We sell electronics kits to schools, and teachers ask us for a first robot that pupils build and then program themselves.
We need a design for a round two-wheeled Arduino robot kit.

1. Volume is 6,000 kits a year. Parts and making should cost no more than 30 euros a kit, without cells.
2. It must turn on the spot inside a 200 mm circle. It may stand up to 140 mm high, leads included, and weigh up to 500 g with cells.
3. It must reach 0.5 m/s on a table and climb a board tilted by 10 degrees. The driven wheels must stay loaded across the edge of a 3 mm mat.
4. It must follow a black line on white paper, measure the distance to objects 50 to 250 mm ahead, and show two lines of text.
5. It runs at 6 V from AA cells, which pupils change without tools. Reversed battery leads or a wheel held fast must not destroy it.
6. Pupils of 12 and over assemble it with a screwdriver and a small spanner, without solder or glue.
7. It must take our existing accessories: M3 screws through 3.2 mm holes on a 5 mm grid, and three-way sensor plugs of 2.0 mm pitch. It must carry our 45 g servo.
8. The processor must lift out for use on a breadboard: 2.54 mm pin pitch, rows 15.24 mm apart.
9. Pupils lean on things. It must take 100 N straight down on the middle of the body, 50 N on the middle of the display and 30 N on the middle of the distance sensor.
10. Use is indoors and dry.

---

**What the classroom asks in numbers**

1. Slope. With the servo on board I allow 0.5 kg. At 10 degrees that is 0.5 × 9.81 × sin 10° = 0.85 N, or 0.43 N a wheel. On a 35 mm wheel radius it needs 0.015 N m.
2. A leaning pupil. 100 N plus 4.4 N of weight puts 52 N on each wheel. This sizes the shafts, not the driving.

**Staying inside the 200 mm circle**

3. The axle crosses the centre of a 150 mm round deck, with a ball under the front and the rear, 65 mm from the axle. A single caster needs the axle off centre. A 20 mm shift would carry the far end of the robot to about 107 mm from the turning point, which is too far. Four driven wheels need two more motors and scrub in every turn.
4. Both balls sit 1.7 mm higher than the tyres. A 3 mm mat under one ball lifts the middle by 1.5 mm, so the tyres still carry. Level balls would hang them in the air. With 0.2 mm of play over the ball, the price is a lean of atan(1.9/65) = 1.7 degrees onto the rear ball.

**Two motors that want the same place**

5. I buy complete 48:1 gearmotors with a size 130 motor. Each gives 0.049 N m for short spells, three times what the slope needs. The slowest runs at 170 rpm unloaded: 170/60 × π × 0.07 = 0.62 m/s. A gearbox of our own, or encoders, would work against the 30 euro aim.
6. Each motor reaches 6.5 mm past the robot's middle. Set tail to tail they overlap by 13 mm. Moving the wheels out to clear them would leave under 4 mm of deck at the outer corners of the wheel slots. So one unit is turned half round, with one motor ahead of the axle and one behind.
7. Each gearmotor sits in a moulded polypropylene channel 33 mm high, which is also the post between deck and tray. Two hexagon brass standoffs of the same length help carry the tray's middle.
8. The shaft is weakest where its flats begin: 52 N × 8.6 mm / 10 mm³ = 45 MPa, against about 65 MPa for acetal. That is the plain section: the notch there, with its 0.3 mm blend, isn't in the sum.
9. The wheels are ABS with 70 mm natural rubber tyres. A push of 0.049/0.035 = 1.4 N under about 2 N of weight needs a friction of 0.7, which rubber gives and bare ABS doesn't.

**Cells and boards above the motors**

10. The cell holder is 58 × 63 mm. On the deck behind the motors it would fill the turning circle and leave no place for the display. It goes into an ABS tray above them.
11. Holder, grid board and controller form one stack. Two tray clips hold it, and each lets go at an estimated 12 N, so cells change by hand.
12. The processor has its own board on two 12-pin headers, 15.24 mm apart. The controller keeps the motor driver, the 5 V supply and the ports.
13. A resettable fuse (holds 1.5 A) lies in the cell holder, at its plus contact. On the controller it would leave the battery leads unguarded, and a short there can burn a pupil. After the battery terminal come a 3 A switch and a MOSFET that blocks reversed leads. Each motor has a resettable fuse that holds 0.35 A. The slope takes about 0.3 A, and a lasting stall opens the fuse.

**Eyes and text at the rim**

14. Two reflex sensors hang under the front rim on 2 mm spacers. With a 7 mm sensor body their faces are about 6 mm from the paper at rest, inside their 3 to 8 mm range. Hard braking tips the robot onto the front ball. On 3 mm spacers that would bring them to about 2.4 mm, just out of range; here it is 2.4 + 1 = 3.4 mm.
15. The infrared ranger sees 40 to 300 mm. It stands on two 1.2 mm steel angles. 15 N × 7.4 mm / 1.03 mm³, at the spare hole in the leg, is 108 MPa, under the 140 MPa of the softest DC01.
16. The display stands on two more of the same standoffs, on PVC joiners that reach 15 mm out from rim holes. Its middle lies within 1 mm of the line of those holes, so 50 N there puts almost no bending on the screws in them.

**Making 6,000 a year**

- Deck, ball cups, tray, grid board, wheels and spacers: injection-moulded ABS. A sawn or laser-cut deck would need separate ball housings.
- Deck, cups, wheels, joiners, spacers, tray and grid board come from open-and-shut moulds. Windows in the tray floor let the mould form the clip barbs without slides.
- Motor mounts: moulded polypropylene, with one slide for the channel.
- Tyres: pressed and cured in a mould. Standoffs: turned from hexagon bar. Angles: stamped in a progressive die.
- Boards: etched FR4, soldered and tested before packing.
- Bought: gearmotors, balls, brass inserts, cell holder, ranger, display, connectors and fasteners.

**Leads**

- The battery pair leaves a notch in the tray and arches about 7 mm clear of the right tyre.
- Motor leads rise behind the tray to two-pin plugs. Sensor ribbons arch over the front rim.

**Assembly and service**

1. At the factory: cement the cups over the balls, set the inserts, solder the boards. Cut the tails and pegs behind the line sensors to 1.2 mm, 0.8 mm short of the deck.
2. Fix each gearmotor in its mount; fit tyre, wheel and wheel screw.
3. Screw both drives and two standoffs to the deck, then the tray on top.
4. Bolt on line sensors, angles and ranger, then joiners, standoffs and display.
5. Screw the holder under the grid board and the controller on top. Plug in the processor, clamp the battery leads in their terminal, load the cells, and press the stack into the tray.
6. Plug in the other leads. For new cells, unplug the motor, sensor and display leads and pull the stack up, all by hand.

**Check against the brief**

- Cost: not costed; parts and making at 6,000 kits a year have to be priced against the 30 euros before release. Bought gearmotors, simple moulds and one standoff for four places serve it.
- Turning circle: met, about 180 mm with ribbons. Height: met, 109 mm to the motor plugs and about 125 mm over the ribbons. Mass: met, an estimated 450 g.
- Speed: 0.62 m/s unloaded with the slowest motor; to be tested under load. Slope: met on torque once the robot stands on the board; missed when it drives on from the table, as a 10 degree foot lifts the tyres off. Higher balls would spoil the line sensors' range, so I ask the buyer: will a start on the board do, or is a curved lead-in needed?
- 3 mm mat: tyres stay loaded, met by geometry. The rear cup is only about 2 mm off the floor and meets the edge before its ball does; whether it rides up freely is to be tested.
- Line, distance and text: met, the last by a display of two lines of 16 characters. The line sensors stay in range at rest, at about 6 mm, and under hard braking, at about 3.4 mm.
- 6 V: met, with four AA cells of 1.5 V. Cell change: needs no tools, but the pull on the clips is to be tested with pupils. Reversed leads and held wheel: protected, to be tested.
- Pupil assembly: met. The six tray screws and the two holder screws are countersunk with a cross recess; with hexagon sockets, two hex keys would have to go into the kit. The M3 screws take a size 1 cross, the 2 mm screws a size 0 and the battery terminal a 3 mm flat blade. So the kit's driver is one handle with two thin reversible blades, which have an end for each. Gluing and soldering are done before packing.
- Accessories and breadboard: met for holes (3.2 mm on a 5 mm grid), plugs (2.0 mm pitch) and pin rows (2.54 mm pitch). The servo's weight is allowed for; its room beside the motors and the ranger is to be tested.
- 100 N on the body: not shown yet. The shaft's plain section passes, but its notch has to be worked out before release; the plastic joints, and the boards on top where a hand would land, are to be tested. At the tray's side edge one shaft takes nearly 90% of the load, about 78 MPa, and would bend. A gearmotor with a steel shaft would mend that, and the notch if it fails.
- 50 N on the display: to be tested. 30 N on the ranger: at its middle the angles hold by calculation, but its own plastic ears are to be tested; at its front edge the angles may take a set.
- Indoor use: met, without seals.

Trade-offs I accept, the first if the buyer does: a ramp that starts more sharply than about 3 degrees hangs the tyres at its foot. There are no encoders, so the program trims the robot straight.

**The foot of the board**

The model that follows has no lead-in. If the buyer wants one, its curve has to be worked out so that the tyres stay loaded from the table to the full 10 degrees. The buyer's answer holds up the release.

design.py (build123d, millimetres) builds the pieces and their assembly, and ends with product, the parts list, where each made piece names the folder of its shop programs. Part 1 of 2:

FILE: design.py
"""POP-BOT: a round two-wheeled classroom robot. The axle runs along x, the front is -y."""
import cmath
import math

from build123d import *


# ---------------------------------------------------------------- kit standards
GRID = 5
KIT_HOLE = 3.2  # passes M3
POST_H = 33  # standoffs and motor mounts
POST_AF = 5
POST_CHAMFER = 0.3
POST_THREAD, POST_DRILLED = 7, 9.5  # from each end, as a standard tap doesn't reach right through
M3, M3_PITCH = 3, 0.5
NUT_H = 2.4
PILOT, TAPPER_HOLE = 1.6, 2.2  # for 2 mm tapping screws
DRAFT, FINE_DRAFT = 1, 0.6
PCB_T = 1.6
PITCH = 2.54
HEADER_H, HEADER_PIN, CONTACT = 2.5, 0.64, 0.6  # a contact is closer than its pin
PIN_HOLE, TAIL = 1, PCB_T + 1.1

# ---------------------------------------------------------------- wheels
TYRE_D, TYRE_W, TYRE_LIP_D, TYRE_SHOULDER = 70, 11.6, 61.6, 0.9
TYRE_STRETCH = 1.3  # on the diameter; the seat is drawn as moulded, inside the rim that stretches it
TREADS, TREAD_W, TREAD_DEEP, TREAD_SWEEP, TREAD_BAND = 80, 1.2, 0.5, 4.6, 9.4
RIM_D, RIM_BORE, RIM_W = 64.6, 59.6, 8.8
WEB = (-2.8, -0.5)  # from the tyre's middle, outward
WEB_HOLES, WEB_HOLE_D, WEB_HOLE_R = 8, 8.5, 18.5
BOSS_FOOT_D, BOSS_TOP_D, BOSS_TOP = 18.5, 14, 2.3
HUB_D, HUB_END, HUB_FLOOR = 8.6, -8.6, (-2.2, -0.8)
HUB_RECESS_D = 4.6
TRACK = 98.6
AXLE_Z = TYRE_D / 2

# ---------------------------------------------------------------- deck
DECK_D, DECK_T = 150, 3
DECK_TOP = AXLE_Z - POST_H / 2
DECK_Z = DECK_TOP - DECK_T
RIM_HOLE_R, RIM_HOLE_ANGLES = 70, (17, 26, 43, 51.5, 60, 69)
WHEEL_SLOT = (40, 56.5, 34.5)  # inner x, outer x, half length
SIDE_SLOT_X, SIDE_SLOT_Y, SIDE_SLOT_L = 65.5, 10.5, 9.5
LONG_SLOTS = ((6.5, 35, 40), (15, 35, 50))  # from x, to x, y
MIDDLE_SLOT = (10, 30)
FIELD_X, FIELD_Y = range(10, 31, GRID), range(-25, 26, GRID)
ODD_HOLES = ((10, 30), (20, 30), (30, 30), (35, 30), (0, 40), (45, 40), (50, 40), (40, 45), (45, 45))
BALL_Y, BALL_D, BALL_PLAY = 65, 11, 0.2
BALL_LIFT = 1.7  # the robot leans on the rear ball, and its tyres stay loaded over a 3.5 step or onto a 3 degree ramp
BALL_Z = BALL_D / 2 + BALL_LIFT
WELL_D, WELL_WALL, WELL_DEEP, DOME_RISE = 28, 2, 6.5, 3
CUP_SEAM_Z = DECK_TOP - WELL_DEEP - WELL_WALL
CUP_SPIGOT_D, CUP_SPIGOT_H, CUP_LOW_Z = 24.4, 1.5, BALL_LIFT + 2.2
RIM_SCREW_ANGLE = RIM_HOLE_ANGLES[4]
RIM_SCREW = (RIM_HOLE_R * math.cos(math.radians(RIM_SCREW_ANGLE)), RIM_HOLE_R * math.sin(math.radians(RIM_SCREW_ANGLE)))

# ---------------------------------------------------------------- bought gearmotor: X toward the motor, Y up, Z out along the shaft
COVER_X = 23  # from the middle of the robot to the gearmotor's Z = 0, inside its cover
CASE_REAR, CASE_FRONT, CASE_H, CASE_T, CASE_WALL, CASE_CORNER = -11, 31, 22.7, 14, 1.2, 2.5
CASE_FLOOR, COVER_T = CASE_T - CASE_WALL, 2
MODULE, PRESSURE_ANGLE, BACKLASH = 0.5, 20, 0.1
# Teeth, profile shift and addendum of each wheel: 33/11 x 36/9 x 30/15 x 30/15 = 48
T11, T33, T9, T36, T15, T30 = (11, 0.35, 0.95), (33, -0.35, 1.05), (9, 0.5, 0.86), (36, -0.5, 1.05), (15, 0.2, 1.05), (30, -0.2, 1.05)
PIN_X = MODULE * (T15[0] + T30[0]) / 2
MOTOR_X = PIN_X + MODULE * (T11[0] + T33[0]) / 2
PINION_Z = (1.6, 6)
FIRST_Z, SECOND_Z, THIRD_Z = (1.5, 3.2, 6.45), (4, 5.8, 9.25), (6.6, 8.6, 12.45)  # wheel from, wheel to, pinion to
OUTPUT_Z = (9.4, 12.2)
PIN_D, PIN_L, END_PLAY = 2, 16, 0.15
RUN_PLAY = 0.06  # in every bore, on the diameter: with all of it taken up the contact ratio is still 1.15
PIN_SEAT = PIN_D + 0.02  # the pin is shut in between two blind holes
PINION_BORE, KNURL_D = 1.96, 2.05
JOURNAL_D, SHAFT_D, SHAFT_FLATS, SHAFT_TAIL_D, SHAFT_BOSS_D, SHAFT_BOSS_H = 5.5, 5.4, 3.7, 4, 8.4, 3
SHAFT_BLEND = 0.3  # at the roots of tail and flats
WHEEL_SEAT = TRACK / 2 - COVER_X  # the tyre's middle
PIN_BOSS_D, TAIL_BOSS_D, FIRST_ROOM_D = 4.6, 6.6, 17.5
CASE_SCREW, CASE_SCREW_SEAT, CASE_BOSS_SPLIT = (27.5, 7.8), 11.6, 8  # from outside, at the motor end
COVER_SCREW = (-8.1, -8.4)  # through the cover, at the axle end
MOUNT_SCREWS = ((20.5, 7.9), (20.5, -7.9))
PEGS, PEG_D, PEG_H = ((-8.1, 8.4), (28.1, -8.4)), 1.6, 3
MOTOR_D, MOTOR_FLATS, MOTOR_L, MOTOR_CAN_L, MOTOR_SHAFT_D = 20, 15, 25, 20.5, 2
MOTOR_NOSE_D, MOTOR_NOSE_H, MOTOR_TAIL_D, MOTOR_TAIL_H, MOTOR_FACE = 6, 1.6, 10, 2, -1
MOTOR_TAG = (8.5, 5.3, -23.5)  # tip of a solder tag, from the motor's face
SLEEVE_L, SLEEVE_W, SLEEVE_PLAY = 15, 2 * (CASE_FRONT - MOTOR_X), 0.2
LUG_PITCH, LUG_W, LUG_H, LUG_TIP = 25, 6, 5.5, 37.2
STRAP_W, STRAP_T, STRAP_FOOT_T, STRAP_FOOT_W, STRAP_NIP = 8, 1.5, 1.5, 7, 0.3

MOUNT_Z = (-1, CASE_T, 17.3)  # open side, seat of the gearmotor, outside
MOUNT_X, MOUNT_PLATE_T = (-10.3, 30.5), 4.2
MOUNT_RIBS, MOUNT_RIB_W = (0, 12, 29.5), 3.4
TAB_TIP, TAB_Z = 39, 10.5
INSERT_Z, INSERT_D, INSERT_L = 7, 4, 4
TOP_INSERTS, BOTTOM_INSERTS = (35, 20, -5), (25, -5)
MOUNT_PIPS, PIP_D, PIP_H = (0, 4 * GRID), KIT_HOLE - 0.15, 2  # they stand in two holes of the deck
INSERT_SEATS = [Pos(x, s * POST_H / 2, INSERT_Z) * Rot(-90 * s, 0, 0) for s, xs in ((1, TOP_INSERTS), (-1, BOTTOM_INSERTS)) for x in xs]

# ---------------------------------------------------------------- tray and battery
TRAY_W, TRAY_L, TRAY_H, TRAY_WALL, TRAY_CORNER = 76, 69, 24.5, 2.3, 3.5
TRAY_Y, TRAY_Z = 2, DECK_TOP + POST_H
NOTCH_Y, NOTCH_W, NOTCH_DEEP = 22.3, 8.4, 8
TRAY_PAD_D, TRAY_PAD_T, SINK_D = 9.5, 3.8, 6.3
LEDGE_Z, LEDGE_Y, LEDGE_T, GUIDE_TOP, GUIDE_PLAY = 7.4, 29, 1.4, 14, 0.2  # under the corners of the cell holder
CLIP_Y, CLIP_W, CLIP_T, CLIP_CATCH, CLIP_RISE = 7.5, 12, (2.6, 2), 0.7, 3  # thickness at root and tip
TRAY_POSTS = ((-15, 5), (15, -5))
HOLDER_W, HOLDER_L, HOLDER_H, HOLDER_WALL, HOLDER_SCREW_Y = 58, 63, 16, 1.4, 27.5
CELL_D, CELL_L, CELL_BAY, CELL_PITCH = 14.3, 50.3, 14.7, 15.2  # IEC LR6
CELL_DROP = HOLDER_WALL + CELL_BAY / 2 + 0.05
CELLS = [((k - 1.5) * CELL_PITCH, 1 if k % 2 else -1) for k in range(4)]  # y, and the way the plus pole points
CELL_NIP = HOLDER_W / 2 - HOLDER_WALL - 0.6

# ---------------------------------------------------------------- boards; places are x, y of the robot and a turn
BOARD_W, BOARD_L, BOARD_CORNER = 69, 63, 0.5
HOLDER_TOP = TRAY_Z + LEDGE_Z + HOLDER_H
PLATE_T, PLATE_SCREW_HOLE = 2, 2.2
PLATE_RIB_H, PLATE_RIB_T = CLIP_RISE + 0.2, 1.2  # the tray's clips hook into this gap
PLATE_RIBS_X, PLATE_RIB_Y = (1.5 * GRID, 4.5 * GRID), 5 * GRID
SMALL_NUT, NUT_TRAP = (4, 1.6), 0.6  # ISO 4032 M2: across flats and height
PLATE_Z = HOLDER_TOP + PLATE_RIB_H
PLATE_TOP = PLATE_Z + PLATE_T
STACK_H, STACKER_AT = 11, (-32.3, 11)
PILLAR_D = 4.6
BOARD_RESTS = ((-23, -18), (25, -12), (-25.2, 20.5), (21.5, 26))  # by the front ports, the buttons, the terminal and the motor plugs
BOARD_SCREWS = ((-19.5, 8.5), (5, -17), (4.5, 20.3))  # behind the ports and under the module
BOARD_Z = PLATE_TOP + STACK_H
BOARD_TOP = BOARD_Z + PCB_T
PORTS = {"A4": (-28.5, -25.7, 180), "D15": (-19, -25.7, 180), "D17": (-30.2, -16.4, 90), "D16": (-30.2, -7, 90),
         "A6": (-30.2, 2.4, 90), "A5": (-23.6, -7, 90), "A7": (-23.6, 2.4, 90)}
PH_W, PH_T, PH_H, PH_WALL, PH_FLOOR, PH_PIN_OFFSET, PH_PITCH = 7.9, 4.5, 6, 0.5, 1.2, 0.55, 2  # JST PH, three ways
PH_PLUG_TOP, PH_SIDE_BACK = 8, 1.6
SWITCH_AT, SWITCH_BODY, SWITCH_TRAVEL = (-29.6, 24.2), (5.4, 11.6, 5.5), 3
TERMINAL_AT, TERMINAL_PITCH, TERMINAL_ENTRY_Z = (-20.3, 30), 5, 3.2
JACK_AT, JACK_BODY = (-4.9, 28.3), (12.4, 13.4, 14)  # 6P4C, as Connfly DS1133-S4
JACK_PEGS, JACK_PEG_HOLE, JACK_PINS_Y = ((-6, 0.5), (6, 0.5)), 2.3, -3.07
MOTOR_PORTS = ((28.4, 22), (28.4, 26))
MOTOR_PLUG_H = 14
MODULE_X, MODULE_Y = (-3.5, 20.7), (-26, 21.2)
MODULE_ROWS = ((-0.3, -4), (-0.3 + 6 * PITCH, -4))  # DIP-24, 15.24 wide
MODULE_PINS = "TX RX ATN GND A6 A7 D14 D15 D16 D17 A4 A5 D2 D3 D4 D5 D6 D7 D8 D9 +5V RESET GND -".split()
MODULE_SOCKET_H = 6
MODULE_Z = BOARD_TOP + MODULE_SOCKET_H + HEADER_H
BOOT_BUTTON_AT, BOOT_LEG_PITCH = (4.6, 8.3), 5  # round 6 mm switch with two legs
PROBE_ROW, PROBE_PITCH, PROBE_HOLE = (7.5, -19.7), 2.05, 0.7

# ---------------------------------------------------------------- sensors and display
SPACER_D, SPACER_H = 6, 2  # under hard braking the line sensors stay 3.4 off the paper
LINE_W, LINE_Y = 16, (-11.4, 13.4)
LINE_SOCKET_Y, LINE_EYE_Y, LINE_EYE_PEG = -5.6, 8.5, (1.9, 2.5)
LINE_Z = DECK_Z - SPACER_H
BRACKET_W, BRACKET_T, BRACKET_LEG, BRACKET_R, BRACKET_CORNER, BRACKET_HOLES = 7.5, 1.2, 20, 0.6, 0.6, (5.2, 15)
BRACKET_Y = -LONG_SLOTS[1][2] - BRACKET_HOLES[1]
RANGER_EARS, RANGER_W, RANGER_H, RANGER_DEEP, RANGER_EAR_T = 37, 29.5, 13, 13.5, 1.5  # Sharp GP2D120
RANGER_EYES = (-9.9, 10.1)
RANGER_SOCKET_AT = (-7.5, 5.8)
RANGER_Z = DECK_TOP + BRACKET_HOLES[1]
JOINER_PITCH, JOINER_W, JOINER_T = 15, 9, 2
JOINER_RIM, JOINER_H, JOINER_SKIRT = 1.5, (6, 3.5), 5  # height over the deck and at the post
LCD_W, LCD_L, LCD_HOLES = 80, 36, (75, 31)  # 16 x 2 module, of the kind with holes for M3
BEZEL, LCD_WINDOW = (71, 24.5, 7), (64.5, 15)
LCD_POST = (LCD_HOLES[0] / 2, RIM_SCREW[1] + math.sqrt(JOINER_PITCH**2 - (LCD_HOLES[0] / 2 - RIM_SCREW[0]) ** 2))
JOINER_TURN = math.degrees(math.atan2(LCD_POST[0] - RIM_SCREW[0], LCD_POST[1] - RIM_SCREW[1]))
JOINER_SKEW = math.radians(90 - RIM_SCREW_ANGLE - JOINER_TURN)  # from the deck's radius
JOINER_HEEL = math.sqrt((DECK_D / 2) ** 2 - (RIM_HOLE_R * math.sin(JOINER_SKEW) - JOINER_W / 2) ** 2) - RIM_HOLE_R * math.cos(JOINER_SKEW) + 0.1  # where the skirt meets the rim
LCD_Y, LCD_Z = LCD_POST[1] - LCD_HOLES[1] / 2, DECK_TOP + JOINER_T + POST_H
SERIAL_L, SERIAL_GAP = 21, 6
SERIAL_HEADER_AT, SERIAL_SOCKET_AT = (13, -LCD_HOLES[1] / 2), (36, -12.5)  # the display reads from behind

CUT = Mode.SUBTRACT


# ================================================================ features
def slab(x0, x1, y0, y1, z0, z1, mode=Mode.ADD):
    with Locations((x0, y0, z0)):
        Box(x1 - x0, y1 - y0, z1 - z0, align=Align.MIN, mode=mode)


def bar(w, l, z0, z1, at=((0, 0),), mode=Mode.ADD):
    with Locations(*[(x, y, (z0 + z1) / 2) for x, y in at]):
        Box(w, l, abs(z1 - z0), mode=mode)


def rod(d, z0, z1, at=((0, 0),), mode=Mode.ADD, draft=0):
    """A boss or hole of d at z0 that narrows toward z1 by the draft."""
    h = abs(z1 - z0)
    radii = (d / 2, d / 2 - h * math.tan(math.radians(draft)))
    with Locations(*[(x, y, (z0 + z1) / 2) for x, y in at]):
        if draft:
            Cone(*(radii if z1 > z0 else radii[::-1]), h, mode=mode)
        else:
            Cylinder(d / 2, h, mode=mode)


def lead_in(d, z, way, at=((0, 0),), size=0.3):
    """Chamfers the mouth of a hole of d that runs from z the given way."""
    rod(d + 2 * size, z, z + way * size, at, CUT, draft=45)


def outline(points, plane=Plane.XZ):
    """A closed sketch; a pair of points is an arc through the first to the second."""
    with BuildSketch(plane) as sketch:
        with BuildLine():
            here = points[0]
            for step in [*points[1:], points[0]]:
                if isinstance(step[0], tuple):
                    ThreePointArc(here, *step)
                elif step != here:
                    Line(here, step)
                here = step[1] if isinstance(step[0], tuple) else step
        make_face()
    return sketch.sketch


def panel(w, l, z, corner=0, at=(0, 0)):
    with BuildSketch(Plane.XY.offset(z)) as sketch:
        with Locations(at):
            RectangleRounded(w, l, corner) if corner else Rectangle(w, l)
    return sketch.sketch


def double_d(d, flats, z, at=(0, 0)):
    """A circle with two flats that face along X."""
    with BuildSketch(Plane.XY.offset(z)) as sketch:
        with Locations(at):
            Circle(d / 2)
            Rectangle(flats, d + 1, mode=Mode.INTERSECT)
    return sketch.sketch


def polar(r, degrees):
    return r * math.cos(math.radians(degrees)), r * math.sin(math.radians(degrees))


def quadrants(points):
    return sorted({(sx * x, sy * y) for x, y in points for sx in (1, -1) for sy in (1, -1)})


def row(count, pitch=PITCH):
    return [(k - (count - 1) / 2) * pitch for k in range(count)]


def teeth(gear, z):
    """An involute spur outline with a tooth on +X."""
    count, shift, addendum = gear
    alpha, pitch = math.radians(PRESSURE_ANGLE), MODULE * count / 2
    base, root, tip = pitch * math.cos(alpha), pitch + MODULE * (shift - 1.25), pitch + MODULE * (shift + addendum)
    thick = MODULE * (math.pi / 2 + 2 * shift * math.tan(alpha)) - BACKLASH / 2

    def half(r):
        at = math.acos(min(base / r, 1))
        return math.degrees(thick / 2 / pitch + math.tan(alpha) - alpha - math.tan(at) + at)

    low, step = max(base, root), 360 / count
    mid, points = low + 0.45 * (tip - low), [polar(root, -half(root))]
    for a in (k * step for k in range(count)):
        points += [polar(low, a - half(low))] * (low > root)
        points += [(polar(mid, a - half(mid)), polar(tip, a - half(tip))), polar(tip, a + half(tip)), (polar(mid, a + half(mid)), polar(low, a + half(low)))]
        points += [polar(root, a + half(root))] * (low > root) + [polar(root, a + step - half(root))]
    return outline(points[:-1], Plane.XY.offset(z))


# ================================================================ deck
def make_deck():
    seam, well = CUP_SEAM_Z - DECK_Z, DECK_T - WELL_DEEP
    balls, ball, seat = ((0, BALL_Y), (0, -BALL_Y)), BALL_Z - DECK_Z, BALL_D / 2 + BALL_PLAY
    r, spigot = WELL_D / 2, CUP_SPIGOT_D / 2
    on_seat = lambda x: (x, ball + math.sqrt(seat**2 - x**2))
    dome = outline([(0, well + DOME_RISE), ((r / 2, well + 0.76 * DOME_RISE), (r, well)), (r, seam), (spigot, seam), (spigot, seam - CUP_SPIGOT_H + 0.3),
                    (spigot - 0.3, seam - CUP_SPIGOT_H), (spigot - 1.4, seam - CUP_SPIGOT_H), (spigot - 1.4, well - 0.7), ((8, well + 0.1), (4.7, well + 0.7)),
                    (4.6, on_seat(3.4)[1]), on_seat(3.4), (on_seat(1.8), on_seat(0))])
    with BuildPart() as part:
        rod(DECK_D + 1, 0, DECK_T)
        # A well with a domed floor carries each ball; it breaks through the rim.
        rod(WELL_D + 2 * WELL_WALL, 0, seam, balls, draft=DRAFT)
        rod(DECK_D, DECK_T, seam, mode=Mode.INTERSECT, draft=DRAFT)
        rod(WELL_D + 0.1, DECK_T, seam, balls, CUT, draft=DRAFT)
        with Locations(*balls):
            add(revolve(dome, Axis.Z, mode=Mode.PRIVATE))
        with BuildSketch():
            with Locations(*quadrants([polar(RIM_HOLE_R, a) for a in RIM_HOLE_ANGLES] + [(x, y) for x in FIELD_X for y in FIELD_Y] + list(ODD_HOLES))):
                Circle(KIT_HOLE / 2)
            inner, outer, half = WHEEL_SLOT
            with Locations(*quadrants([((inner + outer) / 2, 0)])):
                RectangleRounded(outer - inner, 2 * half, 0.8)
            with Locations(*quadrants([(SIDE_SLOT_X, SIDE_SLOT_Y)])):
                SlotOverall(SIDE_SLOT_L, KIT_HOLE)
            with Locations(*quadrants([(SIDE_SLOT_X, 0)])):
                SlotOverall(SIDE_SLOT_L, KIT_HOLE, rotation=90)
            for x0, x1, y in LONG_SLOTS:
                with Locations(*quadrants([((x0 + x1) / 2, y)])):
                    SlotCenterToCenter(x1 - x0, KIT_HOLE)
            with Locations(*quadrants([(0, sum(MIDDLE_SLOT) / 2)])):
                SlotCenterToCenter(MIDDLE_SLOT[1] - MIDDLE_SLOT[0], KIT_HOLE, rotation=90)
        extrude(amount=DECK_T, mode=CUT)
    return part.part


def make_ball_cup():
    """About the ball's centre. Its mouth is smaller than the ball."""
    r, top, low, seat = WELL_D / 2, CUP_SEAM_Z - BALL_Z, CUP_LOW_Z - BALL_Z, BALL_D / 2 + BALL_PLAY
    bore, mouth = CUP_SPIGOT_D / 2 + 0.1, math.sqrt(seat**2 - (low + 0.5) ** 2)
    with BuildPart() as part:
        revolve(outline([(r, top), (r, top - 1.5), ((11, -1.5), (6.3, low)), (mouth, low), (mouth, low + 0.5), (polar(seat, -15), (seat, 0)), (seat + 0.1, 1.5),
                         (seat + 1.4, 1.5), (seat + 1.5, -1.2), ((9.8, -0.3), (bore, top - 1.7)), (bore, top)]), Axis.Z)
    return part.part


# ================================================================ gearmotor, bought complete and greased
def case_outline(z, inset=0):
    return panel(CASE_FRONT - CASE_REAR - 2 * inset, CASE_H - 2 * inset, z, CASE_CORNER - inset, ((CASE_FRONT + CASE_REAR) / 2, 0))


def make_gear_case():
    pin, bore = ((PIN_X, 0),), JOURNAL_D + RUN_PLAY
    with BuildPart() as part:
        extrude(case_outline(CASE_WALL), CASE_T - CASE_WALL, taper=FINE_DRAFT)
        extrude(case_outline(CASE_WALL, CASE_WALL), CASE_FLOOR - CASE_WALL, taper=FINE_DRAFT, mode=CUT)
        fillet(part.faces().filter_by(Plane.XY).sort_by(Axis.Z)[1].edges(), 0.4)
        fillet(part.faces().sort_by(Axis.Z)[-1].edges(), 0.6)
        rod(SHAFT_BOSS_D, CASE_T, CASE_T + SHAFT_BOSS_H, draft=FINE_DRAFT)
        rod(PIN_BOSS_D, CASE_T, CASE_T + SHAFT_BOSS_H, pin, draft=FINE_DRAFT)
        rod(3.6, CASE_FLOOR, THIRD_Z[2] + END_PLAY, pin)
        rod(4.1, CASE_FLOOR, CASE_WALL, [*PEGS, COVER_SCREW], draft=FINE_DRAFT)
        rod(6.2, CASE_FLOOR, CASE_BOSS_SPLIT, [CASE_SCREW], draft=FINE_DRAFT)
        rod(5, CASE_FLOOR, 7, MOUNT_SCREWS, draft=FINE_DRAFT)
        rod(bore, CASE_FLOOR, CASE_T + SHAFT_BOSS_H, mode=CUT)
        lead_in(bore, CASE_FLOOR, 1, size=0.2)
        rod(PIN_SEAT, THIRD_Z[2], PIN_L + 2 * END_PLAY, pin, CUT)
        lead_in(PIN_SEAT, THIRD_Z[2] + END_PLAY, 1, pin, 0.2)
        rod(PILOT + 0.05, CASE_WALL, 8, [COVER_SCREW], CUT, draft=FINE_DRAFT)
        lead_in(PILOT, CASE_WALL, 1, [COVER_SCREW], 0.2)
        rod(PEG_D + 0.15, CASE_WALL, CASE_WALL + PEG_H + 1.5, PEGS, CUT, draft=FINE_DRAFT)
        rod(TAPPER_HOLE + 0.1, CASE_BOSS_SPLIT, CASE_T, [CASE_SCREW], CUT, draft=FINE_DRAFT)
        rod(4.2, CASE_SCREW_SEAT, CASE_T, [CASE_SCREW], CUT)
        rod(PILOT + 0.05, CASE_T, 8.2, MOUNT_SCREWS, CUT, draft=FINE_DRAFT)
        lead_in(PILOT, CASE_T, -1, MOUNT_SCREWS)
    return part.part


def make_gear_cover():
    motor, lugs = (MOTOR_X, 0), [(MOTOR_X + s * LUG_PITCH / 2, 0) for s in (1, -1)]
    with BuildPart() as part:
        extrude(case_outline(CASE_WALL), -COVER_T)
        extrude(double_d(CASE_H - 0.1, SLEEVE_W - 0.1, 0, motor), -SLEEVE_L, taper=FINE_DRAFT)
        extrude(panel(2 * (LUG_TIP - MOTOR_X), LUG_W, 0, 1, motor), -LUG_H, taper=FINE_DRAFT)
        extrude(panel(2 * (LUG_TIP - MOTOR_X), LUG_W, 0, 1, motor), CASE_WALL)
        extrude(double_d(MOTOR_D + SLEEVE_PLAY, MOTOR_FLATS + SLEEVE_PLAY, MOTOR_FACE, motor), -SLEEVE_L, taper=-FINE_DRAFT, mode=CUT)
        rod(TAIL_BOSS_D, CASE_WALL, SECOND_Z[0] - END_PLAY)
        rod(FIRST_ROOM_D, CASE_WALL, SECOND_Z[0], [(PIN_X, 0)], CUT)
        rod(3.6, CASE_WALL, FIRST_Z[0] - END_PLAY, [(PIN_X, 0)])
        rod(4, CASE_WALL, CASE_BOSS_SPLIT, [CASE_SCREW], draft=FINE_DRAFT)
        rod(PEG_D, CASE_WALL, CASE_WALL + PEG_H - 0.3, PEGS)
        rod(PEG_D, CASE_WALL + PEG_H - 0.3, CASE_WALL + PEG_H, PEGS, draft=45)
        rod(SHAFT_TAIL_D + RUN_PLAY, SECOND_Z[0], CASE_WALL - COVER_T, mode=CUT)
        rod(TAPPER_HOLE, CASE_WALL, CASE_WALL - COVER_T, [COVER_SCREW], CUT)
        rod(PIN_SEAT, 0, FIRST_Z[0], [(PIN_X, 0)], CUT)
        lead_in(PIN_SEAT, FIRST_Z[0] - END_PLAY, -1, [(PIN_X, 0)], 0.2)
        rod(MOTOR_NOSE_D + 0.1, MOTOR_FACE, CASE_WALL, [motor], CUT)
        lead_in(MOTOR_NOSE_D + 0.1, MOTOR_FACE, 1, [motor])
        rod(PILOT, 2.2, CASE_BOSS_SPLIT, [CASE_SCREW], CUT)
        lead_in(PILOT, CASE_BOSS_SPLIT, -1, [CASE_SCREW], 0.2)
        rod(PILOT, -LUG_H, -0.5, lugs, CUT)
        lead_in(PILOT, -LUG_H, 1, lugs, 0.2)
    return part.part


def make_pinion():
    with BuildPart() as part:
        extrude(teeth(T11, PINION_Z[0]), PINION_Z[1] - PINION_Z[0])
        rod(PINION_BORE, *PINION_Z, mode=CUT)
        lead_in(PINION_BORE, PINION_Z[0], 1)
    return part.part


def compound_gear(wheel, pinion, z, bore):
    with BuildPart() as part:
        extrude(teeth(wheel, z[0]), z[1] - z[0])
        extrude(teeth(pinion, z[1]), z[2] - z[1])
        rod(bore, z[0], z[2], mode=CUT)
        lead_in(bore, z[2], -1, size=SHAFT_BLEND)
    return part.part


def make_first_gear():
    return compound_gear(T33, T9, FIRST_Z, PIN_D + RUN_PLAY)


def make_second_gear():
    return compound_gear(T36, T15, SECOND_Z, SHAFT_TAIL_D + RUN_PLAY)


def make_third_gear():
    return compound_gear(T30, T15, THIRD_Z, PIN_D + RUN_PLAY)


def make_output_gear():
    """The wheel's axle. It runs in both halves of the case, and the second gear runs on its tail."""
    shoulder, end = WHEEL_SEAT + HUB_END - SHAFT_BLEND, WHEEL_SEAT + HUB_FLOOR[0]
    with BuildPart() as part:
        extrude(teeth(T30, OUTPUT_Z[0]), OUTPUT_Z[1] - OUTPUT_Z[0])
        rod(SHAFT_TAIL_D, OUTPUT_Z[0], 0.1)
        fillet(part.faces().filter_by(Plane.XY).sort_by(Axis.Z)[1].inner_wires()[0].edges(), SHAFT_BLEND)
        chamfer(part.faces().sort_by(Axis.Z)[0].edges(), 0.3)
        rod(JOURNAL_D + 1.2, OUTPUT_Z[1], CASE_FLOOR - END_PLAY)
        rod(JOURNAL_D, CASE_FLOOR - END_PLAY, shoulder)
        extrude(double_d(SHAFT_D - 0.05, SHAFT_FLATS, shoulder), end - shoulder, taper=FINE_DRAFT)
        with BuildPart():
            extrude(panel(SHAFT_FLATS + 2 * SHAFT_BLEND, 2 * SHAFT_D, shoulder), SHAFT_BLEND, taper=45)
            rod(SHAFT_D - 0.1, shoulder, end, mode=Mode.INTERSECT)
        chamfer(part.faces().sort_by(Axis.Z)[-1].edges(), 0.3)
        rod(PILOT + 0.1, end, OUTPUT_Z[1] + 2, mode=CUT, draft=FINE_DRAFT)
    return part.part


def make_strap():
    """A pad under its bridge springs the motor onto the floor of the sleeve."""
    feet, bridge = [(s * LUG_PITCH / 2, 0) for s in (1, -1)], MOTOR_FACE - MOTOR_L - MOTOR_TAIL_H
    with BuildPart() as part:
        extrude(panel(SLEEVE_W + 0.3 + 2 * STRAP_T, STRAP_W, -LUG_H), bridge - STRAP_T + LUG_H, taper=FINE_DRAFT)
        fillet(part.faces().sort_by(Axis.Z)[0].edges().filter_by(Axis.Y), 2)
        extrude(panel(LUG_PITCH + STRAP_FOOT_W - 1, STRAP_FOOT_W, -LUG_H, 2.5), -STRAP_FOOT_T)
        extrude(panel(SLEEVE_W + 0.3, 2 * STRAP_W, -LUG_H), bridge + LUG_H, taper=FINE_DRAFT, mode=CUT)
        rod(TAPPER_HOLE, -LUG_H, -LUG_H - STRAP_FOOT_T, feet, CUT)
        rod(6, bridge, bridge + STRAP_NIP)
        rod(MOTOR_SHAFT_D + 1, bridge + STRAP_NIP, bridge - STRAP_T, mode=CUT)
    return part.part


def make_motor_can():
    """Size 130 can with its two magnets."""
    with BuildPart() as part:
        extrude(double_d(MOTOR_D, MOTOR_FLATS, 0), -MOTOR_CAN_L)
        fillet(part.faces().sort_by(Axis.Z)[-1].edges(), 0.6)
        rod(MOTOR_NOSE_D, 0, MOTOR_NOSE_H)
        rod(13.4, -0.8, -MOTOR_CAN_L, mode=CUT)
        extrude(double_d(MOTOR_D - 1.4, MOTOR_FLATS - 1.4, -16), -MOTOR_CAN_L, mode=CUT)
        rod(MOTOR_SHAFT_D + 0.06, -1, MOTOR_NOSE_H, mode=CUT)
    return part.part


def make_motor_cap():
    """Brush holder, rear bearing and two solder tags."""
    x, y, z = MOTOR_TAG
    with BuildPart() as part:
        extrude(double_d(MOTOR_D, MOTOR_FLATS, -MOTOR_CAN_L), MOTOR_CAN_L - MOTOR_L)
        fillet(part.faces().sort_by(Axis.Z)[0].edges(), 1)
        rod(MOTOR_TAIL_D, -MOTOR_L, -MOTOR_L - MOTOR_TAIL_H)
        rod(12, -MOTOR_CAN_L, 1.5 - MOTOR_L, mode=CUT)
        bar(2, 0.6, z - 1, z + 1, [(x - 1, y), (x - 1, -y)])
        bar(12.4, 0.3, -MOTOR_CAN_L - 0.3, -MOTOR_CAN_L - 2, [(0, 2.5), (0, -2.5)])
        rod(MOTOR_SHAFT_D + 0.06, -MOTOR_CAN_L, -MOTOR_L - MOTOR_TAIL_H, mode=CUT)
    return part.part


def make_motor_rotor():
    """Shaft, three-pole armature, windings and commutator."""
    with BuildPart() as part:
        rod(12.6, -5, -14)
        with PolarLocations(5.5, 3):
            bar(3, 1.6, -5, -14, mode=CUT)
        rod(9, -2.5, -16.5)
        rod(4, -0.9, 1.6 - MOTOR_L)
        rod(MOTOR_SHAFT_D, 9.5, -MOTOR_L - MOTOR_TAIL_H - 0.8)
        knurl = [z - MOTOR_FACE for z in PINION_Z]
        with BuildSketch(Plane.XY.offset(knurl[0] + 0.5)):
            Circle(KNURL_D / 2)
            with PolarLocations(KNURL_D / 2, 10):
                Rectangle(0.3, 0.3, rotation=45, mode=CUT)
        extrude(amount=knurl[1] - knurl[0] - 1)
    return part.part


# ================================================================ motor mount
def mount_channel(ribs=MOUNT_RIBS, reach=0):
    """The room for the gearmotor, between ribs that bear on its case."""
    x0, depth, seat = MOUNT_X[0], MOUNT_Z[0] - reach - MOUNT_Z[1], MOUNT_Z[1]
    with BuildPart() as part:
        extrude(panel(TAB_TIP - x0 + 2, POST_H - 2 * MOUNT_PLATE_T, seat, at=((x0 + TAB_TIP) / 2, 0)), depth, taper=-FINE_DRAFT)
        fillet(part.edges().filter_by(Axis.X).group_by(Axis.Z)[-1], 0.8)
        for x, s in [(x, s) for x in ribs for s in (1, -1)]:
            extrude(panel(MOUNT_RIB_W, 4, seat, at=(x, s * (CASE_H / 2 + 2))), depth, taper=FINE_DRAFT, mode=CUT)
    return part.part


def mount_holes():
    """For the gearmotor's two bosses and two screws."""
    _, seat, outside = MOUNT_Z
    with BuildPart() as part:
        rod(SHAFT_BOSS_D + 0.8, seat, seat + 0.4, draft=45)
        rod(SHAFT_BOSS_D + 0.2, seat, outside, draft=FINE_DRAFT)
        rod(PIN_BOSS_D + 0.3, seat, outside, [(PIN_X, 0)], draft=FINE_DRAFT)
        rod(TAPPER_HOLE + 0.1, seat, outside, MOUNT_SCREWS, draft=FINE_DRAFT)
    return part.part


def make_mount():
    """A channel round the gearmotor; it is also the post between deck and tray."""
    top, (x0, x1), (z0, _, z1) = POST_H / 2, MOUNT_X, MOUNT_Z
    with BuildPart() as part:
        with BuildSketch(Plane.XZ):
            with Locations(((x0 + x1) / 2, (z0 + z1) / 2)):
                RectangleRounded(x1 - x0, z1 - z0, 0.8)
        extrude(amount=top, both=True, taper=FINE_DRAFT)
        with BuildSketch(Plane.XZ.offset(MOUNT_PLATE_T - top)):
            with Locations(((x1 + TAB_TIP) / 2 - 2, (z0 + TAB_Z) / 2 + 0.15)):
                RectangleRounded(TAB_TIP - x1 + 4, TAB_Z - z0 - 0.3, 1.5)
        extrude(amount=-MOUNT_PLATE_T, taper=FINE_DRAFT)
        add(mount_channel(), mode=CUT)
        add(mount_holes(), mode=CUT)
        with Locations(*INSERT_SEATS):
            rod(INSERT_D, 0, -MOUNT_PLATE_T - 0.2, mode=CUT, draft=FINE_DRAFT)
        with Locations(*[Pos(x, -top, INSERT_Z) * Rot(90, 0, 0) for x in MOUNT_PIPS]):
            rod(PIP_D, 0, PIP_H, draft=FINE_DRAFT)
        chamfer(part.faces().filter_by(Axis.Y).group_by(Axis.Y)[0].edges(), 0.5)
    return part.part


# ================================================================ wheel
def make_wheel():
    rim, bore, half, (inner, outer), mid = RIM_D / 2, RIM_BORE / 2, RIM_W / 2, WEB, sum(WEB) / 2
    with BuildPart() as part:
        revolve(outline([(0, HUB_END), (HUB_D / 2, HUB_END), (HUB_D / 2 + 0.15, 0.3), (5.8, 0.3), (7.6, inner), (bore - 0.6, inner), (bore, -half), (rim - 0.4, -half),
                         (rim - 0.03, 0.4 - half), (rim, mid), (rim - 0.08, half - 0.4), (rim - 0.5, half), (bore, half), (bore - 0.3, outer + 2.7),
                         ((bore - 1.3, outer + 0.8), (bore - 3.3, outer)), (BOSS_FOOT_D / 2, outer), (BOSS_TOP_D / 2 + 0.5, BOSS_TOP - 0.5),
                         ((BOSS_TOP_D / 2 + 0.05, BOSS_TOP - 0.12), (BOSS_TOP_D / 2 - 0.5, BOSS_TOP)), (0, BOSS_TOP)]), Axis.Z)
        rod(WEB_HOLE_D, inner, outer, [polar(WEB_HOLE_R, k * 360 / WEB_HOLES) for k in range(WEB_HOLES)], CUT)
        extrude(double_d(SHAFT_D + 0.05, SHAFT_FLATS + 0.1, HUB_END), HUB_FLOOR[0] - HUB_END, taper=FINE_DRAFT, mode=CUT)
        chamfer(part.faces().sort_by(Axis.Z)[0].inner_wires()[0].edges(), 0.3)
        rod(TAPPER_HOLE, *HUB_FLOOR, mode=CUT)
        rod(HUB_RECESS_D, BOSS_TOP, HUB_FLOOR[1], mode=CUT, draft=DRAFT)
    return part.part


def make_tyre():
    r, half, lip, seat = TYRE_D / 2, TYRE_W / 2, TYRE_LIP_D / 2, (RIM_D - TYRE_STRETCH) / 2
    run, back = TREAD_BAND / 2, TREAD_SWEEP / 2
    tread = outline([(-back, 0), (back, run), (back + TREAD_W, run), (TREAD_W - back, 0), (back + TREAD_W, -run), (back, -run)], Plane.YZ.offset(r - TREAD_DEEP))
    with BuildPart() as part:
        with BuildSketch(Plane.XZ) as section:
            Polygon((lip, -half), (r, -half), (r, half), (lip, half), (lip, RIM_W / 2), (seat, RIM_W / 2), (seat, -RIM_W / 2), (lip, -RIM_W / 2), align=None)
            fillet(section.vertices().group_by(Axis.X)[-1], TYRE_SHOULDER)
        revolve(axis=Axis.Z)
        groove = extrude(tread, 2 * TREAD_DEEP, dir=(1, 0, 0), mode=Mode.PRIVATE)
        with PolarLocations(0, TREADS):
            add(groove, mode=CUT)
    return part.part


# ================================================================ tray and kit hardware
def tray_body():
    with BuildPart() as part:
        extrude(panel(TRAY_W, TRAY_L, TRAY_H, TRAY_CORNER), -TRAY_H, taper=DRAFT)
        fillet(part.faces().sort_by(Axis.Z)[0].edges(), 1.5)
    return part.part


def tray_screws():
    """Two into each mount and one into each standoff, in the robot's x and y."""
    return [(s * -(COVER_X + INSERT_Z), s * -x) for s in (1, -1) for x in TOP_INSERTS[1:]] + list(TRAY_POSTS)


def clip_prisms(sections):
    """A section across each of the tray's two clips, drawn out to the clip's width with its draft."""
    with BuildPart() as part:
        for s in (1, -1):
            y = s * CLIP_Y - TRAY_Y
            with BuildPart():
                extrude(outline([(s * x, z) for x, z in sections], Plane.XZ.offset(-y)), CLIP_W, both=True)
                extrude(panel(2 * TRAY_W, CLIP_W, 0, at=(0, y)), 2 * TRAY_H, taper=FINE_DRAFT, mode=Mode.INTERSECT)
    return part.part


def clip_face():
    """From the tray's underside up to the tip of the barb, whose 45 degree face lies on the holder's edge."""
    side, edge = HOLDER_W / 2, LEDGE_Z + HOLDER_H + 0.03
    return [(side + GUIDE_PLAY + 0.4, 0), (side + GUIDE_PLAY, edge - GUIDE_PLAY), (side - CLIP_CATCH, edge + CLIP_CATCH)]


def clip_windows():
    """The room under each barb, open through the floor."""
    face = clip_face()
    return clip_prisms([*face, (face[-1][0] - 1.5, face[-1][1]), (face[-1][0] - 2, 0)])


def make_tray():
    holes, wall = [(x, y - TRAY_Y) for x, y in tray_screws()], TRAY_W / 2 - 1
    with BuildPart() as part:
        add(tray_body())
        extrude(panel(TRAY_W - 2 * TRAY_WALL, TRAY_L - 2 * TRAY_WALL, TRAY_H, TRAY_CORNER - TRAY_WALL), TRAY_WALL - TRAY_H, taper=DRAFT, mode=CUT)
        for y in (NOTCH_Y, -NOTCH_Y):
            extrude(panel(TRAY_W + 4, NOTCH_W, TRAY_H, at=(0, y)), -NOTCH_DEEP, taper=3, mode=CUT)
        # Stepped ribs carry the cell holder by its corners and centre it
        for sx, y in quadrants([(1, LEDGE_Y)]):
            step, guide = HOLDER_W / 2 - 2.5, HOLDER_W / 2 + GUIDE_PLAY
            side = outline([(sx * x, z) for x, z in ((step - 0.2, 1), (step, LEDGE_Z), (guide, LEDGE_Z), (guide + 0.05, GUIDE_TOP - 2.5), (guide + 1.5, GUIDE_TOP), (wall, GUIDE_TOP), (wall, 1))], Plane.XZ.offset(-y))
            rib = extrude(side, LEDGE_T, both=True, mode=Mode.PRIVATE)
            add(rib & extrude(panel(2 * TRAY_W, LEDGE_T + 0.3, 1, at=(0, y)), TRAY_H, taper=FINE_DRAFT, mode=Mode.PRIVATE))
        # Two clips hold it down; each lets go at about 12 N, for a change of cells
        root, neck, tip = clip_face()
        top = LEDGE_Z + HOLDER_H + CLIP_RISE
        add(clip_prisms([root, neck, tip, (tip[0], tip[1] + 0.2), (root[0], top), (neck[0] + CLIP_T[1], top), (root[0] + CLIP_T[0], TRAY_WALL + 0.6),
                         (root[0] + CLIP_T[0] + 0.6, TRAY_WALL), (root[0] + CLIP_T[0] + 0.6, 0)]))
        add(clip_windows(), mode=CUT)
        rod(TRAY_PAD_D, TRAY_WALL, TRAY_PAD_T, holes)
        rod(KIT_HOLE, 0, TRAY_PAD_T, holes, CUT)
        lead_in(KIT_HOLE, TRAY_PAD_T, -1, holes, (SINK_D - KIT_HOLE) / 2)
    return part.part


def make_standoff():
    corner = POST_AF / math.sqrt(3)
    with BuildPart() as part:
        with BuildSketch():
            RegularPolygon(corner, 6)
        extrude(amount=POST_H)
        face, c = POST_AF / 2 - 0.1, POST_CHAMFER * 2
        core = (M3 - M3_PITCH) / 2
        end = [(0, POST_DRILLED + core / math.tan(math.radians(59))), (core, POST_DRILLED), (core, POST_THREAD), (M3 / 2, POST_THREAD), (M3 / 2, 0), (face, 0), (face + c, c)]
        revolve(outline(end + [(r, POST_H - z) for r, z in end[::-1]]), Axis.Z, mode=Mode.INTERSECT)
    return part.part


def make_bracket():
    t, r, leg, k = BRACKET_T, BRACKET_R, BRACKET_LEG, 1 - math.sqrt(0.5)
    with BuildPart() as part:
        extrude(outline([(leg, 0), (leg, t), (t + r, t), ((t + k * r, t + k * r), (t, t + r)), (t, leg), (0, leg), (0, t + r), ((k * (t + r), k * (t + r)), (t + r, 0))], Plane.YZ), BRACKET_W / 2, both=True)
        fillet(part.edges().filter_by(Axis.Z).group_by(Axis.Y)[-1] + part.edges().filter_by(Axis.Y).group_by(Axis.Z)[-1], BRACKET_CORNER)
        rod(KIT_HOLE, 0, t, [(0, y) for y in BRACKET_HOLES], CUT)
        with Locations(*[Pos(0, t / 2, z) * Rot(90, 0, 0) for z in BRACKET_HOLES]):
            Cylinder(KIT_HOLE / 2, t, mode=CUT)
    return part.part


def make_joiner():
    """A channel with a hexagon seat for the post. Beyond the deck a skirt deepens it, and its heel lies against the rim, so that the display can't swing."""
    (high, low), r, inner = JOINER_H, JOINER_W / 2, JOINER_W - 2 * JOINER_RIM
    end = JOINER_PITCH + r

    def slot(x0, x1, w, z):
        with BuildSketch(Plane.XY.offset(z)) as sketch:
            with Locations(((x0 + x1) / 2, 0)):
                SlotCenterToCenter(x1 - x0, w)
        return sketch.sketch

    with BuildPart() as part:
        extrude(slot(0, JOINER_PITCH, JOINER_W, 0), high, taper=FINE_DRAFT)
        extrude(outline([(JOINER_HEEL + 1, high), (end, low), (end, high)]), JOINER_W, both=True, mode=CUT)
        extrude(outline([(JOINER_HEEL, -r), (JOINER_PITCH, -r), ((end, 0), (JOINER_PITCH, r)), (JOINER_HEEL, r)], Plane.XY), JOINER_SKIRT, dir=(0, 0, -1), taper=FINE_DRAFT)
        extrude(slot(JOINER_HEEL + JOINER_RIM + inner / 2, JOINER_PITCH, inner, 0), -JOINER_SKIRT, taper=-FINE_DRAFT, mode=CUT)
        extrude(slot(0, JOINER_PITCH / 2, inner, JOINER_T), high, taper=-FINE_DRAFT, mode=CUT)
        with BuildSketch(Plane.XY.offset(JOINER_T)):
            with Locations((JOINER_PITCH, 0)):
                RegularPolygon(POST_AF / 2 + 0.1, 6, major_radius=False)
        extrude(amount=high, taper=-2 * DRAFT, mode=CUT)
        rod(KIT_HOLE, 0, JOINER_T, [(0, 0), (JOINER_PITCH, 0)], CUT)
    return part.part


def make_spacer():
    with BuildPart() as part:
        rod(SPACER_D, 0, SPACER_H, draft=DRAFT)
        rod(KIT_HOLE, 0, SPACER_H, mode=CUT)
    return part.part


# ================================================================ grid board and bare circuit boards
def bare_board(x0, x1, y0, y1, holes=()):
    with BuildPart() as part:
        extrude(panel(x1 - x0, y1 - y0, 0, BOARD_CORNER, ((x0 + x1) / 2, (y0 + y1) / 2)), PCB_T)
        for d in {d for *_, d in holes}:
            rod(d, 0, PCB_T, [(x, y) for x, y, size in holes if size == d], CUT)
    return part.part


BOARD_EDGES = (-BOARD_W / 2, BOARD_W / 2, TRAY_Y - BOARD_L / 2, TRAY_Y + BOARD_L / 2)
MODULE_EDGES = (*MODULE_X, *MODULE_Y)
LINE_EDGES = (-LINE_W / 2, LINE_W / 2, *LINE_Y)
SERIAL_EDGES = (-LCD_W / 2, LCD_W / 2, -LCD_L / 2, SERIAL_L - LCD_L / 2)
HOLDER_SCREWS = [(0, TRAY_Y + s * HOLDER_SCREW_Y) for s in (-1, 1)]


def pin_holes(count, *places):
    return [(x, y + dy, PIN_HOLE) for x, y in places for dy in row(count)]


STACKER_HOLES = pin_holes(2, STACKER_AT)


def plate_holes():
    """The 5 mm grid, less the places of stacker, pillars and nuts."""
    taken = [(p[:2], 3.8) for p in STACKER_HOLES] + [(p, 4.6) for p in BOARD_RESTS + BOARD_SCREWS] + [(p, 5.5) for p in HOLDER_SCREWS]
    return [p for p in [(x, TRAY_Y + y) for x in row(13, GRID) for y in row(12, GRID)] if all(math.dist(p, q) > clear for q, clear in taken)]


def make_plate():
    """Grid board: its pillars carry the controller and its ribs stand on the cell holder."""
    with BuildPart() as part:
        extrude(panel(BOARD_W, BOARD_L, 0, BOARD_CORNER, (0, TRAY_Y)), PLATE_T, taper=DRAFT)
        for x, y in quadrants([(0, PLATE_RIB_Y)]):
            extrude(panel(HOLDER_W - 1, PLATE_RIB_T, 0, at=(x, TRAY_Y + y)), -PLATE_RIB_H, taper=FINE_DRAFT)
        for x, _ in quadrants([(x, 0) for x in PLATE_RIBS_X]):
            extrude(panel(PLATE_RIB_T, 2 * PLATE_RIB_Y, 0, at=(x, TRAY_Y)), -PLATE_RIB_H, taper=FINE_DRAFT)
        rod(5.4, 0, -PLATE_RIB_H, HOLDER_SCREWS, draft=FINE_DRAFT)
        rod(PILLAR_D, PLATE_T, PLATE_T + STACK_H, BOARD_RESTS + BOARD_SCREWS, draft=FINE_DRAFT)
        rod(PILOT + 0.05, PLATE_T + STACK_H, PLATE_T, BOARD_RESTS + BOARD_SCREWS, CUT, draft=FINE_DRAFT)
        lead_in(PILOT + 0.05, PLATE_T + STACK_H, -1, BOARD_SCREWS)
        rod(KIT_HOLE, 0, PLATE_T, plate_holes(), CUT)
        rod(PIN_HOLE, 0, PLATE_T, [p[:2] for p in STACKER_HOLES], CUT)
        rod(PLATE_SCREW_HOLE, -PLATE_RIB_H, PLATE_T, HOLDER_SCREWS, CUT, draft=-FINE_DRAFT)
        with BuildSketch(Plane.XY.offset(PLATE_T - NUT_TRAP)):
            with Locations(*HOLDER_SCREWS):
                RegularPolygon(SMALL_NUT[0] / 2 + 0.05, 6, major_radius=False)
        extrude(amount=NUT_TRAP, taper=-10, mode=CUT)
    return part.part


def make_controller():
    pegs = [(JACK_AT[0] + x, JACK_AT[1] + y, JACK_PEG_HOLE) for x, y in JACK_PEGS]
    return bare_board(*BOARD_EDGES, STACKER_HOLES + pegs + [(*p, TAPPER_HOLE) for p in BOARD_SCREWS])


def make_module():
    legs = [(BOOT_BUTTON_AT[0] + x, BOOT_BUTTON_AT[1], PIN_HOLE) for x in row(2, BOOT_LEG_PITCH)]
    probes = [(PROBE_ROW[0] + x, PROBE_ROW[1], PROBE_HOLE) for x in row(5, PROBE_PITCH)]
    return bare_board(*MODULE_EDGES, pin_holes(12, *MODULE_ROWS) + legs + probes)


def make_line_sensor():
    return bare_board(*LINE_EDGES, [(0, 0, KIT_HOLE)] + [(0, LINE_EYE_Y + s * LINE_EYE_PEG[0], LINE_EYE_PEG[1]) for s in (1, -1)])


def make_serial_board():
    return bare_board(*SERIAL_EDGES)


# ================================================================ bought: sockets, plugs and switches, most without their solder tails
PH_PINS = [(x, PH_PIN_OFFSET) for x in row(3, PH_PITCH)]


def ph_socket(back):
    with BuildPart() as part:
        bar(PH_W, PH_T, -back, PH_H)
        bar(PH_W - 2 * PH_WALL, PH_T - 2 * PH_WALL, PH_FLOOR, PH_H, mode=CUT)
        bar(2.6, 2 * PH_WALL, PH_FLOOR + 0.8, PH_H, [(0, PH_T / 2 - PH_WALL / 2)], CUT)
        bar(0.5, 0.5, PH_FLOOR, PH_H - 1, PH_PINS)
    return part.part


def make_socket():
    return ph_socket(0)

def make_side_socket():
    return ph_socket(PH_SIDE_BACK)


def make_plug():
    with BuildPart() as part:
        bar(PH_W - 2 * PH_WALL + 0.03, PH_T - 2 * PH_WALL + 0.03, PH_FLOOR, PH_H)
        chamfer(part.faces().sort_by(Axis.Z)[0].edges(), 0.3)
        bar(PH_W - 0.1, PH_T - 0.1, PH_H, PH_PLUG_TOP)
        bar(2.2, PH_WALL, PH_FLOOR + 1.2, PH_H, [(0, PH_T / 2 - PH_WALL / 2 - 0.05)])
        bar(0.47, 0.47, PH_FLOOR, PH_H - 0.8, PH_PINS, CUT)  # the contacts grip the pins
        bar(1.6, 2.2, PH_PLUG_TOP - 1.2, PH_PLUG_TOP, [(x, 0) for x, _ in PH_PINS], CUT)
    return part.part


TERMINAL_POLES = [(x, 0.4) for x in row(2, TERMINAL_PITCH)]
TERMINAL_SEAT, TERMINAL_THREAD = 7, (2.5, 3)  # diameter and length


def make_terminal():
    """Two poles; the wires enter from +Y."""
    with BuildPart() as part:
        extrude(outline([(-3.6, 0), (3.6, 0), (3.6, 6), (2.8, 10), (-1.9, 10), (-2.5, 6.8), (-3.6, 6.4)], Plane.YZ), TERMINAL_PITCH, both=True)
        rod(3.7, TERMINAL_SEAT, 10, TERMINAL_POLES, CUT)
        rod(TERMINAL_THREAD[0], TERMINAL_ENTRY_Z, TERMINAL_SEAT, TERMINAL_POLES, CUT)
        bar(3, 5, TERMINAL_ENTRY_Z - 1.5, TERMINAL_ENTRY_Z + 1.5, [(x, 1.5) for x, _ in TERMINAL_POLES], CUT)
    return part.part


def make_terminal_screw():
    """A slotted clamping screw."""
    with BuildPart() as part:
        rod(TERMINAL_THREAD[0], 0, -TERMINAL_THREAD[1])
        rod(3.5, 0, 1.6)
        chamfer(part.faces().sort_by(Axis.Z)[-1].edges(), 0.3)
        bar(3.5, 0.6, 0.9, 1.6, mode=CUT)
    return part.part


def make_jack():
    """Modular jack for a six-position plug, 9.65 wide, that enters from +Y."""
    w, l, h = JACK_BODY
    with BuildPart() as part:
        bar(w, l, 0, h)
        bar(9.9, 11, 4.8, 11.7, [(0, l / 2 - 5.4)], CUT)
        bar(6.2, 11, 3.2, 4.8, [(0, l / 2 - 5.4)], CUT)
        bar(4, 11, 1.4, 3.2, [(0, l / 2 - 5.4)], CUT)
        bar(0.7, 1.6, 1.5, h - 3, [(x, -l / 2) for x in row(6, 1.4)], CUT)
        bar(w - 2, 1.6, h - 2.2, h - 0.8, [(0, -l / 2)], CUT)
        # Each side has a shallow panel, a panel stop and a locating peg on its foot.
        bar(0.8, l - 4.4, 3, h - 0.8, [(s * w / 2, -1) for s in (1, -1)], CUT)
        bar(1.2, 0.9, 1.5, h - 1, [(s * w / 2, l / 2 - 2.4) for s in (1, -1)])
        rod(JACK_PEG_HOLE + 0.3, 0, 1, JACK_PEGS)
        rod(JACK_PEG_HOLE - 0.1, 0, -PCB_T - 0.6, JACK_PEGS)
        rod(JACK_PEG_HOLE - 0.1, -PCB_T - 0.6, -PCB_T - 1.4, JACK_PEGS, draft=30)
    return part.part


def make_switch_body():
    w, l, h = SWITCH_BODY
    with BuildPart() as part:
        bar(w, l, 0, h)
        bar(w - 1.2, 6.4 + SWITCH_TRAVEL, 2.4, h - 0.4, mode=CUT)
        bar(3.1, 3 + SWITCH_TRAVEL, h - 0.4, h, mode=CUT)
        # The steel cover is folded down over the base: open seams at its corners, and a window in each side.
        bar(0.5, 0.5, 0, h, quadrants([(w / 2 - 0.15, l / 2 - 0.15)]), CUT)
        bar(0.6, 6, 0, 2, quadrants([(w / 2, 0)]), CUT)
    return part.part


def make_switch_slider():
    w, _, h = SWITCH_BODY
    with BuildPart() as part:
        bar(w - 1.3, 6, 2.45, h - 0.45)
        bar(3, 3, h - 0.45, h + 4.5)
        bar(3, 0.3, h + 4.2, h + 4.5, [(0, y) for y in row(3, 0.75)], CUT)
    return part.part


def make_boot_button():
    with BuildPart() as part:
        rod(6, 0, 3.4)
        bar(0.3, 0.7, 0, -TAIL, [(x, 0) for x in row(2, BOOT_LEG_PITCH)])
    return part.part


def make_boot_cap():
    with BuildPart() as part:
        rod(5.4, 3.4, 3.7)
        rod(3.4, 3.7, 5)
        fillet(part.faces().sort_by(Axis.Z)[-1].edges(), 0.4)
        rod(0.8, 3.7, 3.95, [polar(2.25, a) for a in (0, 120, 240)])
    return part.part


def pin_strip(count, body_h, pins, tail=0):
    """A 2.54 strip along Y: pins stand so far above it, or holes go so deep into it if negative."""
    with BuildPart() as part:
        bar(PITCH - 0.04, count * PITCH, 0, body_h)
        if pins > 0:
            bar(HEADER_PIN, HEADER_PIN, -tail, body_h + pins, [(0, y) for y in row(count)])
        else:
            bar(CONTACT, CONTACT, body_h, body_h + pins, [(0, y) for y in row(count)], CUT)
    return part.part


def make_module_socket():
    return pin_strip(12, MODULE_SOCKET_H, -5)


def make_module_header():
    return pin_strip(12, HEADER_H, 4.5, TAIL)


def make_motor_header():
    return pin_strip(2, HEADER_H, 6)


def make_motor_plug():
    with BuildPart() as part:
        bar(PITCH, 2 * PITCH, 0, MOTOR_PLUG_H)
        bar(CONTACT, CONTACT, 0, 6.5, [(0, y) for y in row(2)], CUT)
        bar(1.8, 1.8, MOTOR_PLUG_H - 2, MOTOR_PLUG_H, [(0, y) for y in row(2)], CUT)
    return part.part


def stacker(count, height, tails=(0, 0)):
    """Two strips on the same pins, with only a narrow gap between them."""
    with BuildPart() as part:
        bar(PITCH - 0.04, count * PITCH, 0, height - HEADER_H - 0.3)
        bar(HEADER_PIN, HEADER_PIN, -tails[0], height + tails[1], [(0, y) for y in row(count)])
        bar(PITCH - 0.04, count * PITCH, height - HEADER_H, height)
    return part.part


# ================================================================ bought: battery, ranger and display
def make_holder():
    """Four AA cells in series, open side toward +Z."""
    w, l, t = HOLDER_W / 2, HOLDER_L / 2, HOLDER_WALL
    with BuildPart() as part:
        extrude(panel(HOLDER_W, HOLDER_L, 0, 1.5), HOLDER_H)
        slab(t - w, w - t, 1 - l, l - 1, t, HOLDER_H, CUT)
        # Fingers reach past the middle of the cells.
        bar(14, 2.2, t, CELL_DROP + 4, [(0, y) for y in row(3, CELL_PITCH)])
        bar(14, 1.7, t, CELL_DROP + 4, [(0, s * (l - 0.85)) for s in (1, -1)])
        for y, way in CELLS:
            with Locations(Pos(0, y, CELL_DROP) * Rot(0, 90 * way, 0)):
                rod(CELL_BAY, -8, 8, mode=CUT)
                rod(5, CELL_NIP, w - t)
                rod(9, t - w, CELL_NIP - CELL_L, draft=25)
        # The fuse lies on the floor between two cells, beside the plus contact.
        slab(9, w - t - 1, CELL_PITCH - 2.5, CELL_PITCH + 2.5, t, t + 1)
        screws = [(0, s * HOLDER_SCREW_Y) for s in (1, -1)]
        rod(4.6, t, HOLDER_H, screws, CUT)
        rod(PLATE_SCREW_HOLE, 0, t, screws, CUT)
        lead_in(PLATE_SCREW_HOLE, t, -1, screws, 1.1)
    return part.part


def make_cell():
    with BuildPart() as part:
        rod(CELL_D, 0, CELL_L - 1.2)
        chamfer(part.edges().filter_by(GeomType.CIRCLE), 0.4)
        rod(5.1, CELL_L - 1.2, CELL_L)
    return part.part


def make_ranger_case():
    """It looks along +Z, with its socket toward +Y."""
    w, ears = RANGER_W / 2, [(s * RANGER_EARS / 2, 0) for s in (1, -1)]
    with BuildPart() as part:
        with BuildSketch():
            SlotCenterToCenter(RANGER_EARS, 7.5)
        extrude(amount=RANGER_EAR_T)
        bar(RANGER_W, RANGER_H, 0, 6.3)
        bar(RANGER_W, 8.4, 6.3, RANGER_DEEP - 2)
        slab(-w + 0.6, -w + 16.9, -3.6, 3.6, RANGER_DEEP - 2, RANGER_DEEP)
        slab(w - 8.3, w - 0.8, -3.6, 3.6, RANGER_DEEP - 2, RANGER_DEEP)
        slab(-w + 1.2, -w + 16.3, -3, 3, RANGER_DEEP - 4, RANGER_DEEP, CUT)
        rod(6, RANGER_DEEP - 4, RANGER_DEEP, [(RANGER_EYES[1], 0)], CUT)
        rod(2.6, RANGER_DEEP - 2.6, RANGER_DEEP, [(4.3, 1.5)], CUT)
        slab(-5.05, 5.05, 4.2, RANGER_H, 0, RANGER_DEEP, CUT)
        rod(KIT_HOLE, 0, RANGER_EAR_T, ears, CUT)
    return part.part


def make_ranger_lens():
    with BuildPart() as part:
        revolve(outline([(0, 0), (2.95, 0), (2.95, 1.2), ((1.6, 2.3), (0, 2.7))]), Axis.Z)
    return part.part


def make_ranger_board():
    with BuildPart() as part:
        slab(-5, 5, 4.2, 11, -RANGER_SOCKET_AT[0] - PH_T / 2 - 1.2, -RANGER_SOCKET_AT[0] - PH_T / 2)
    return part.part
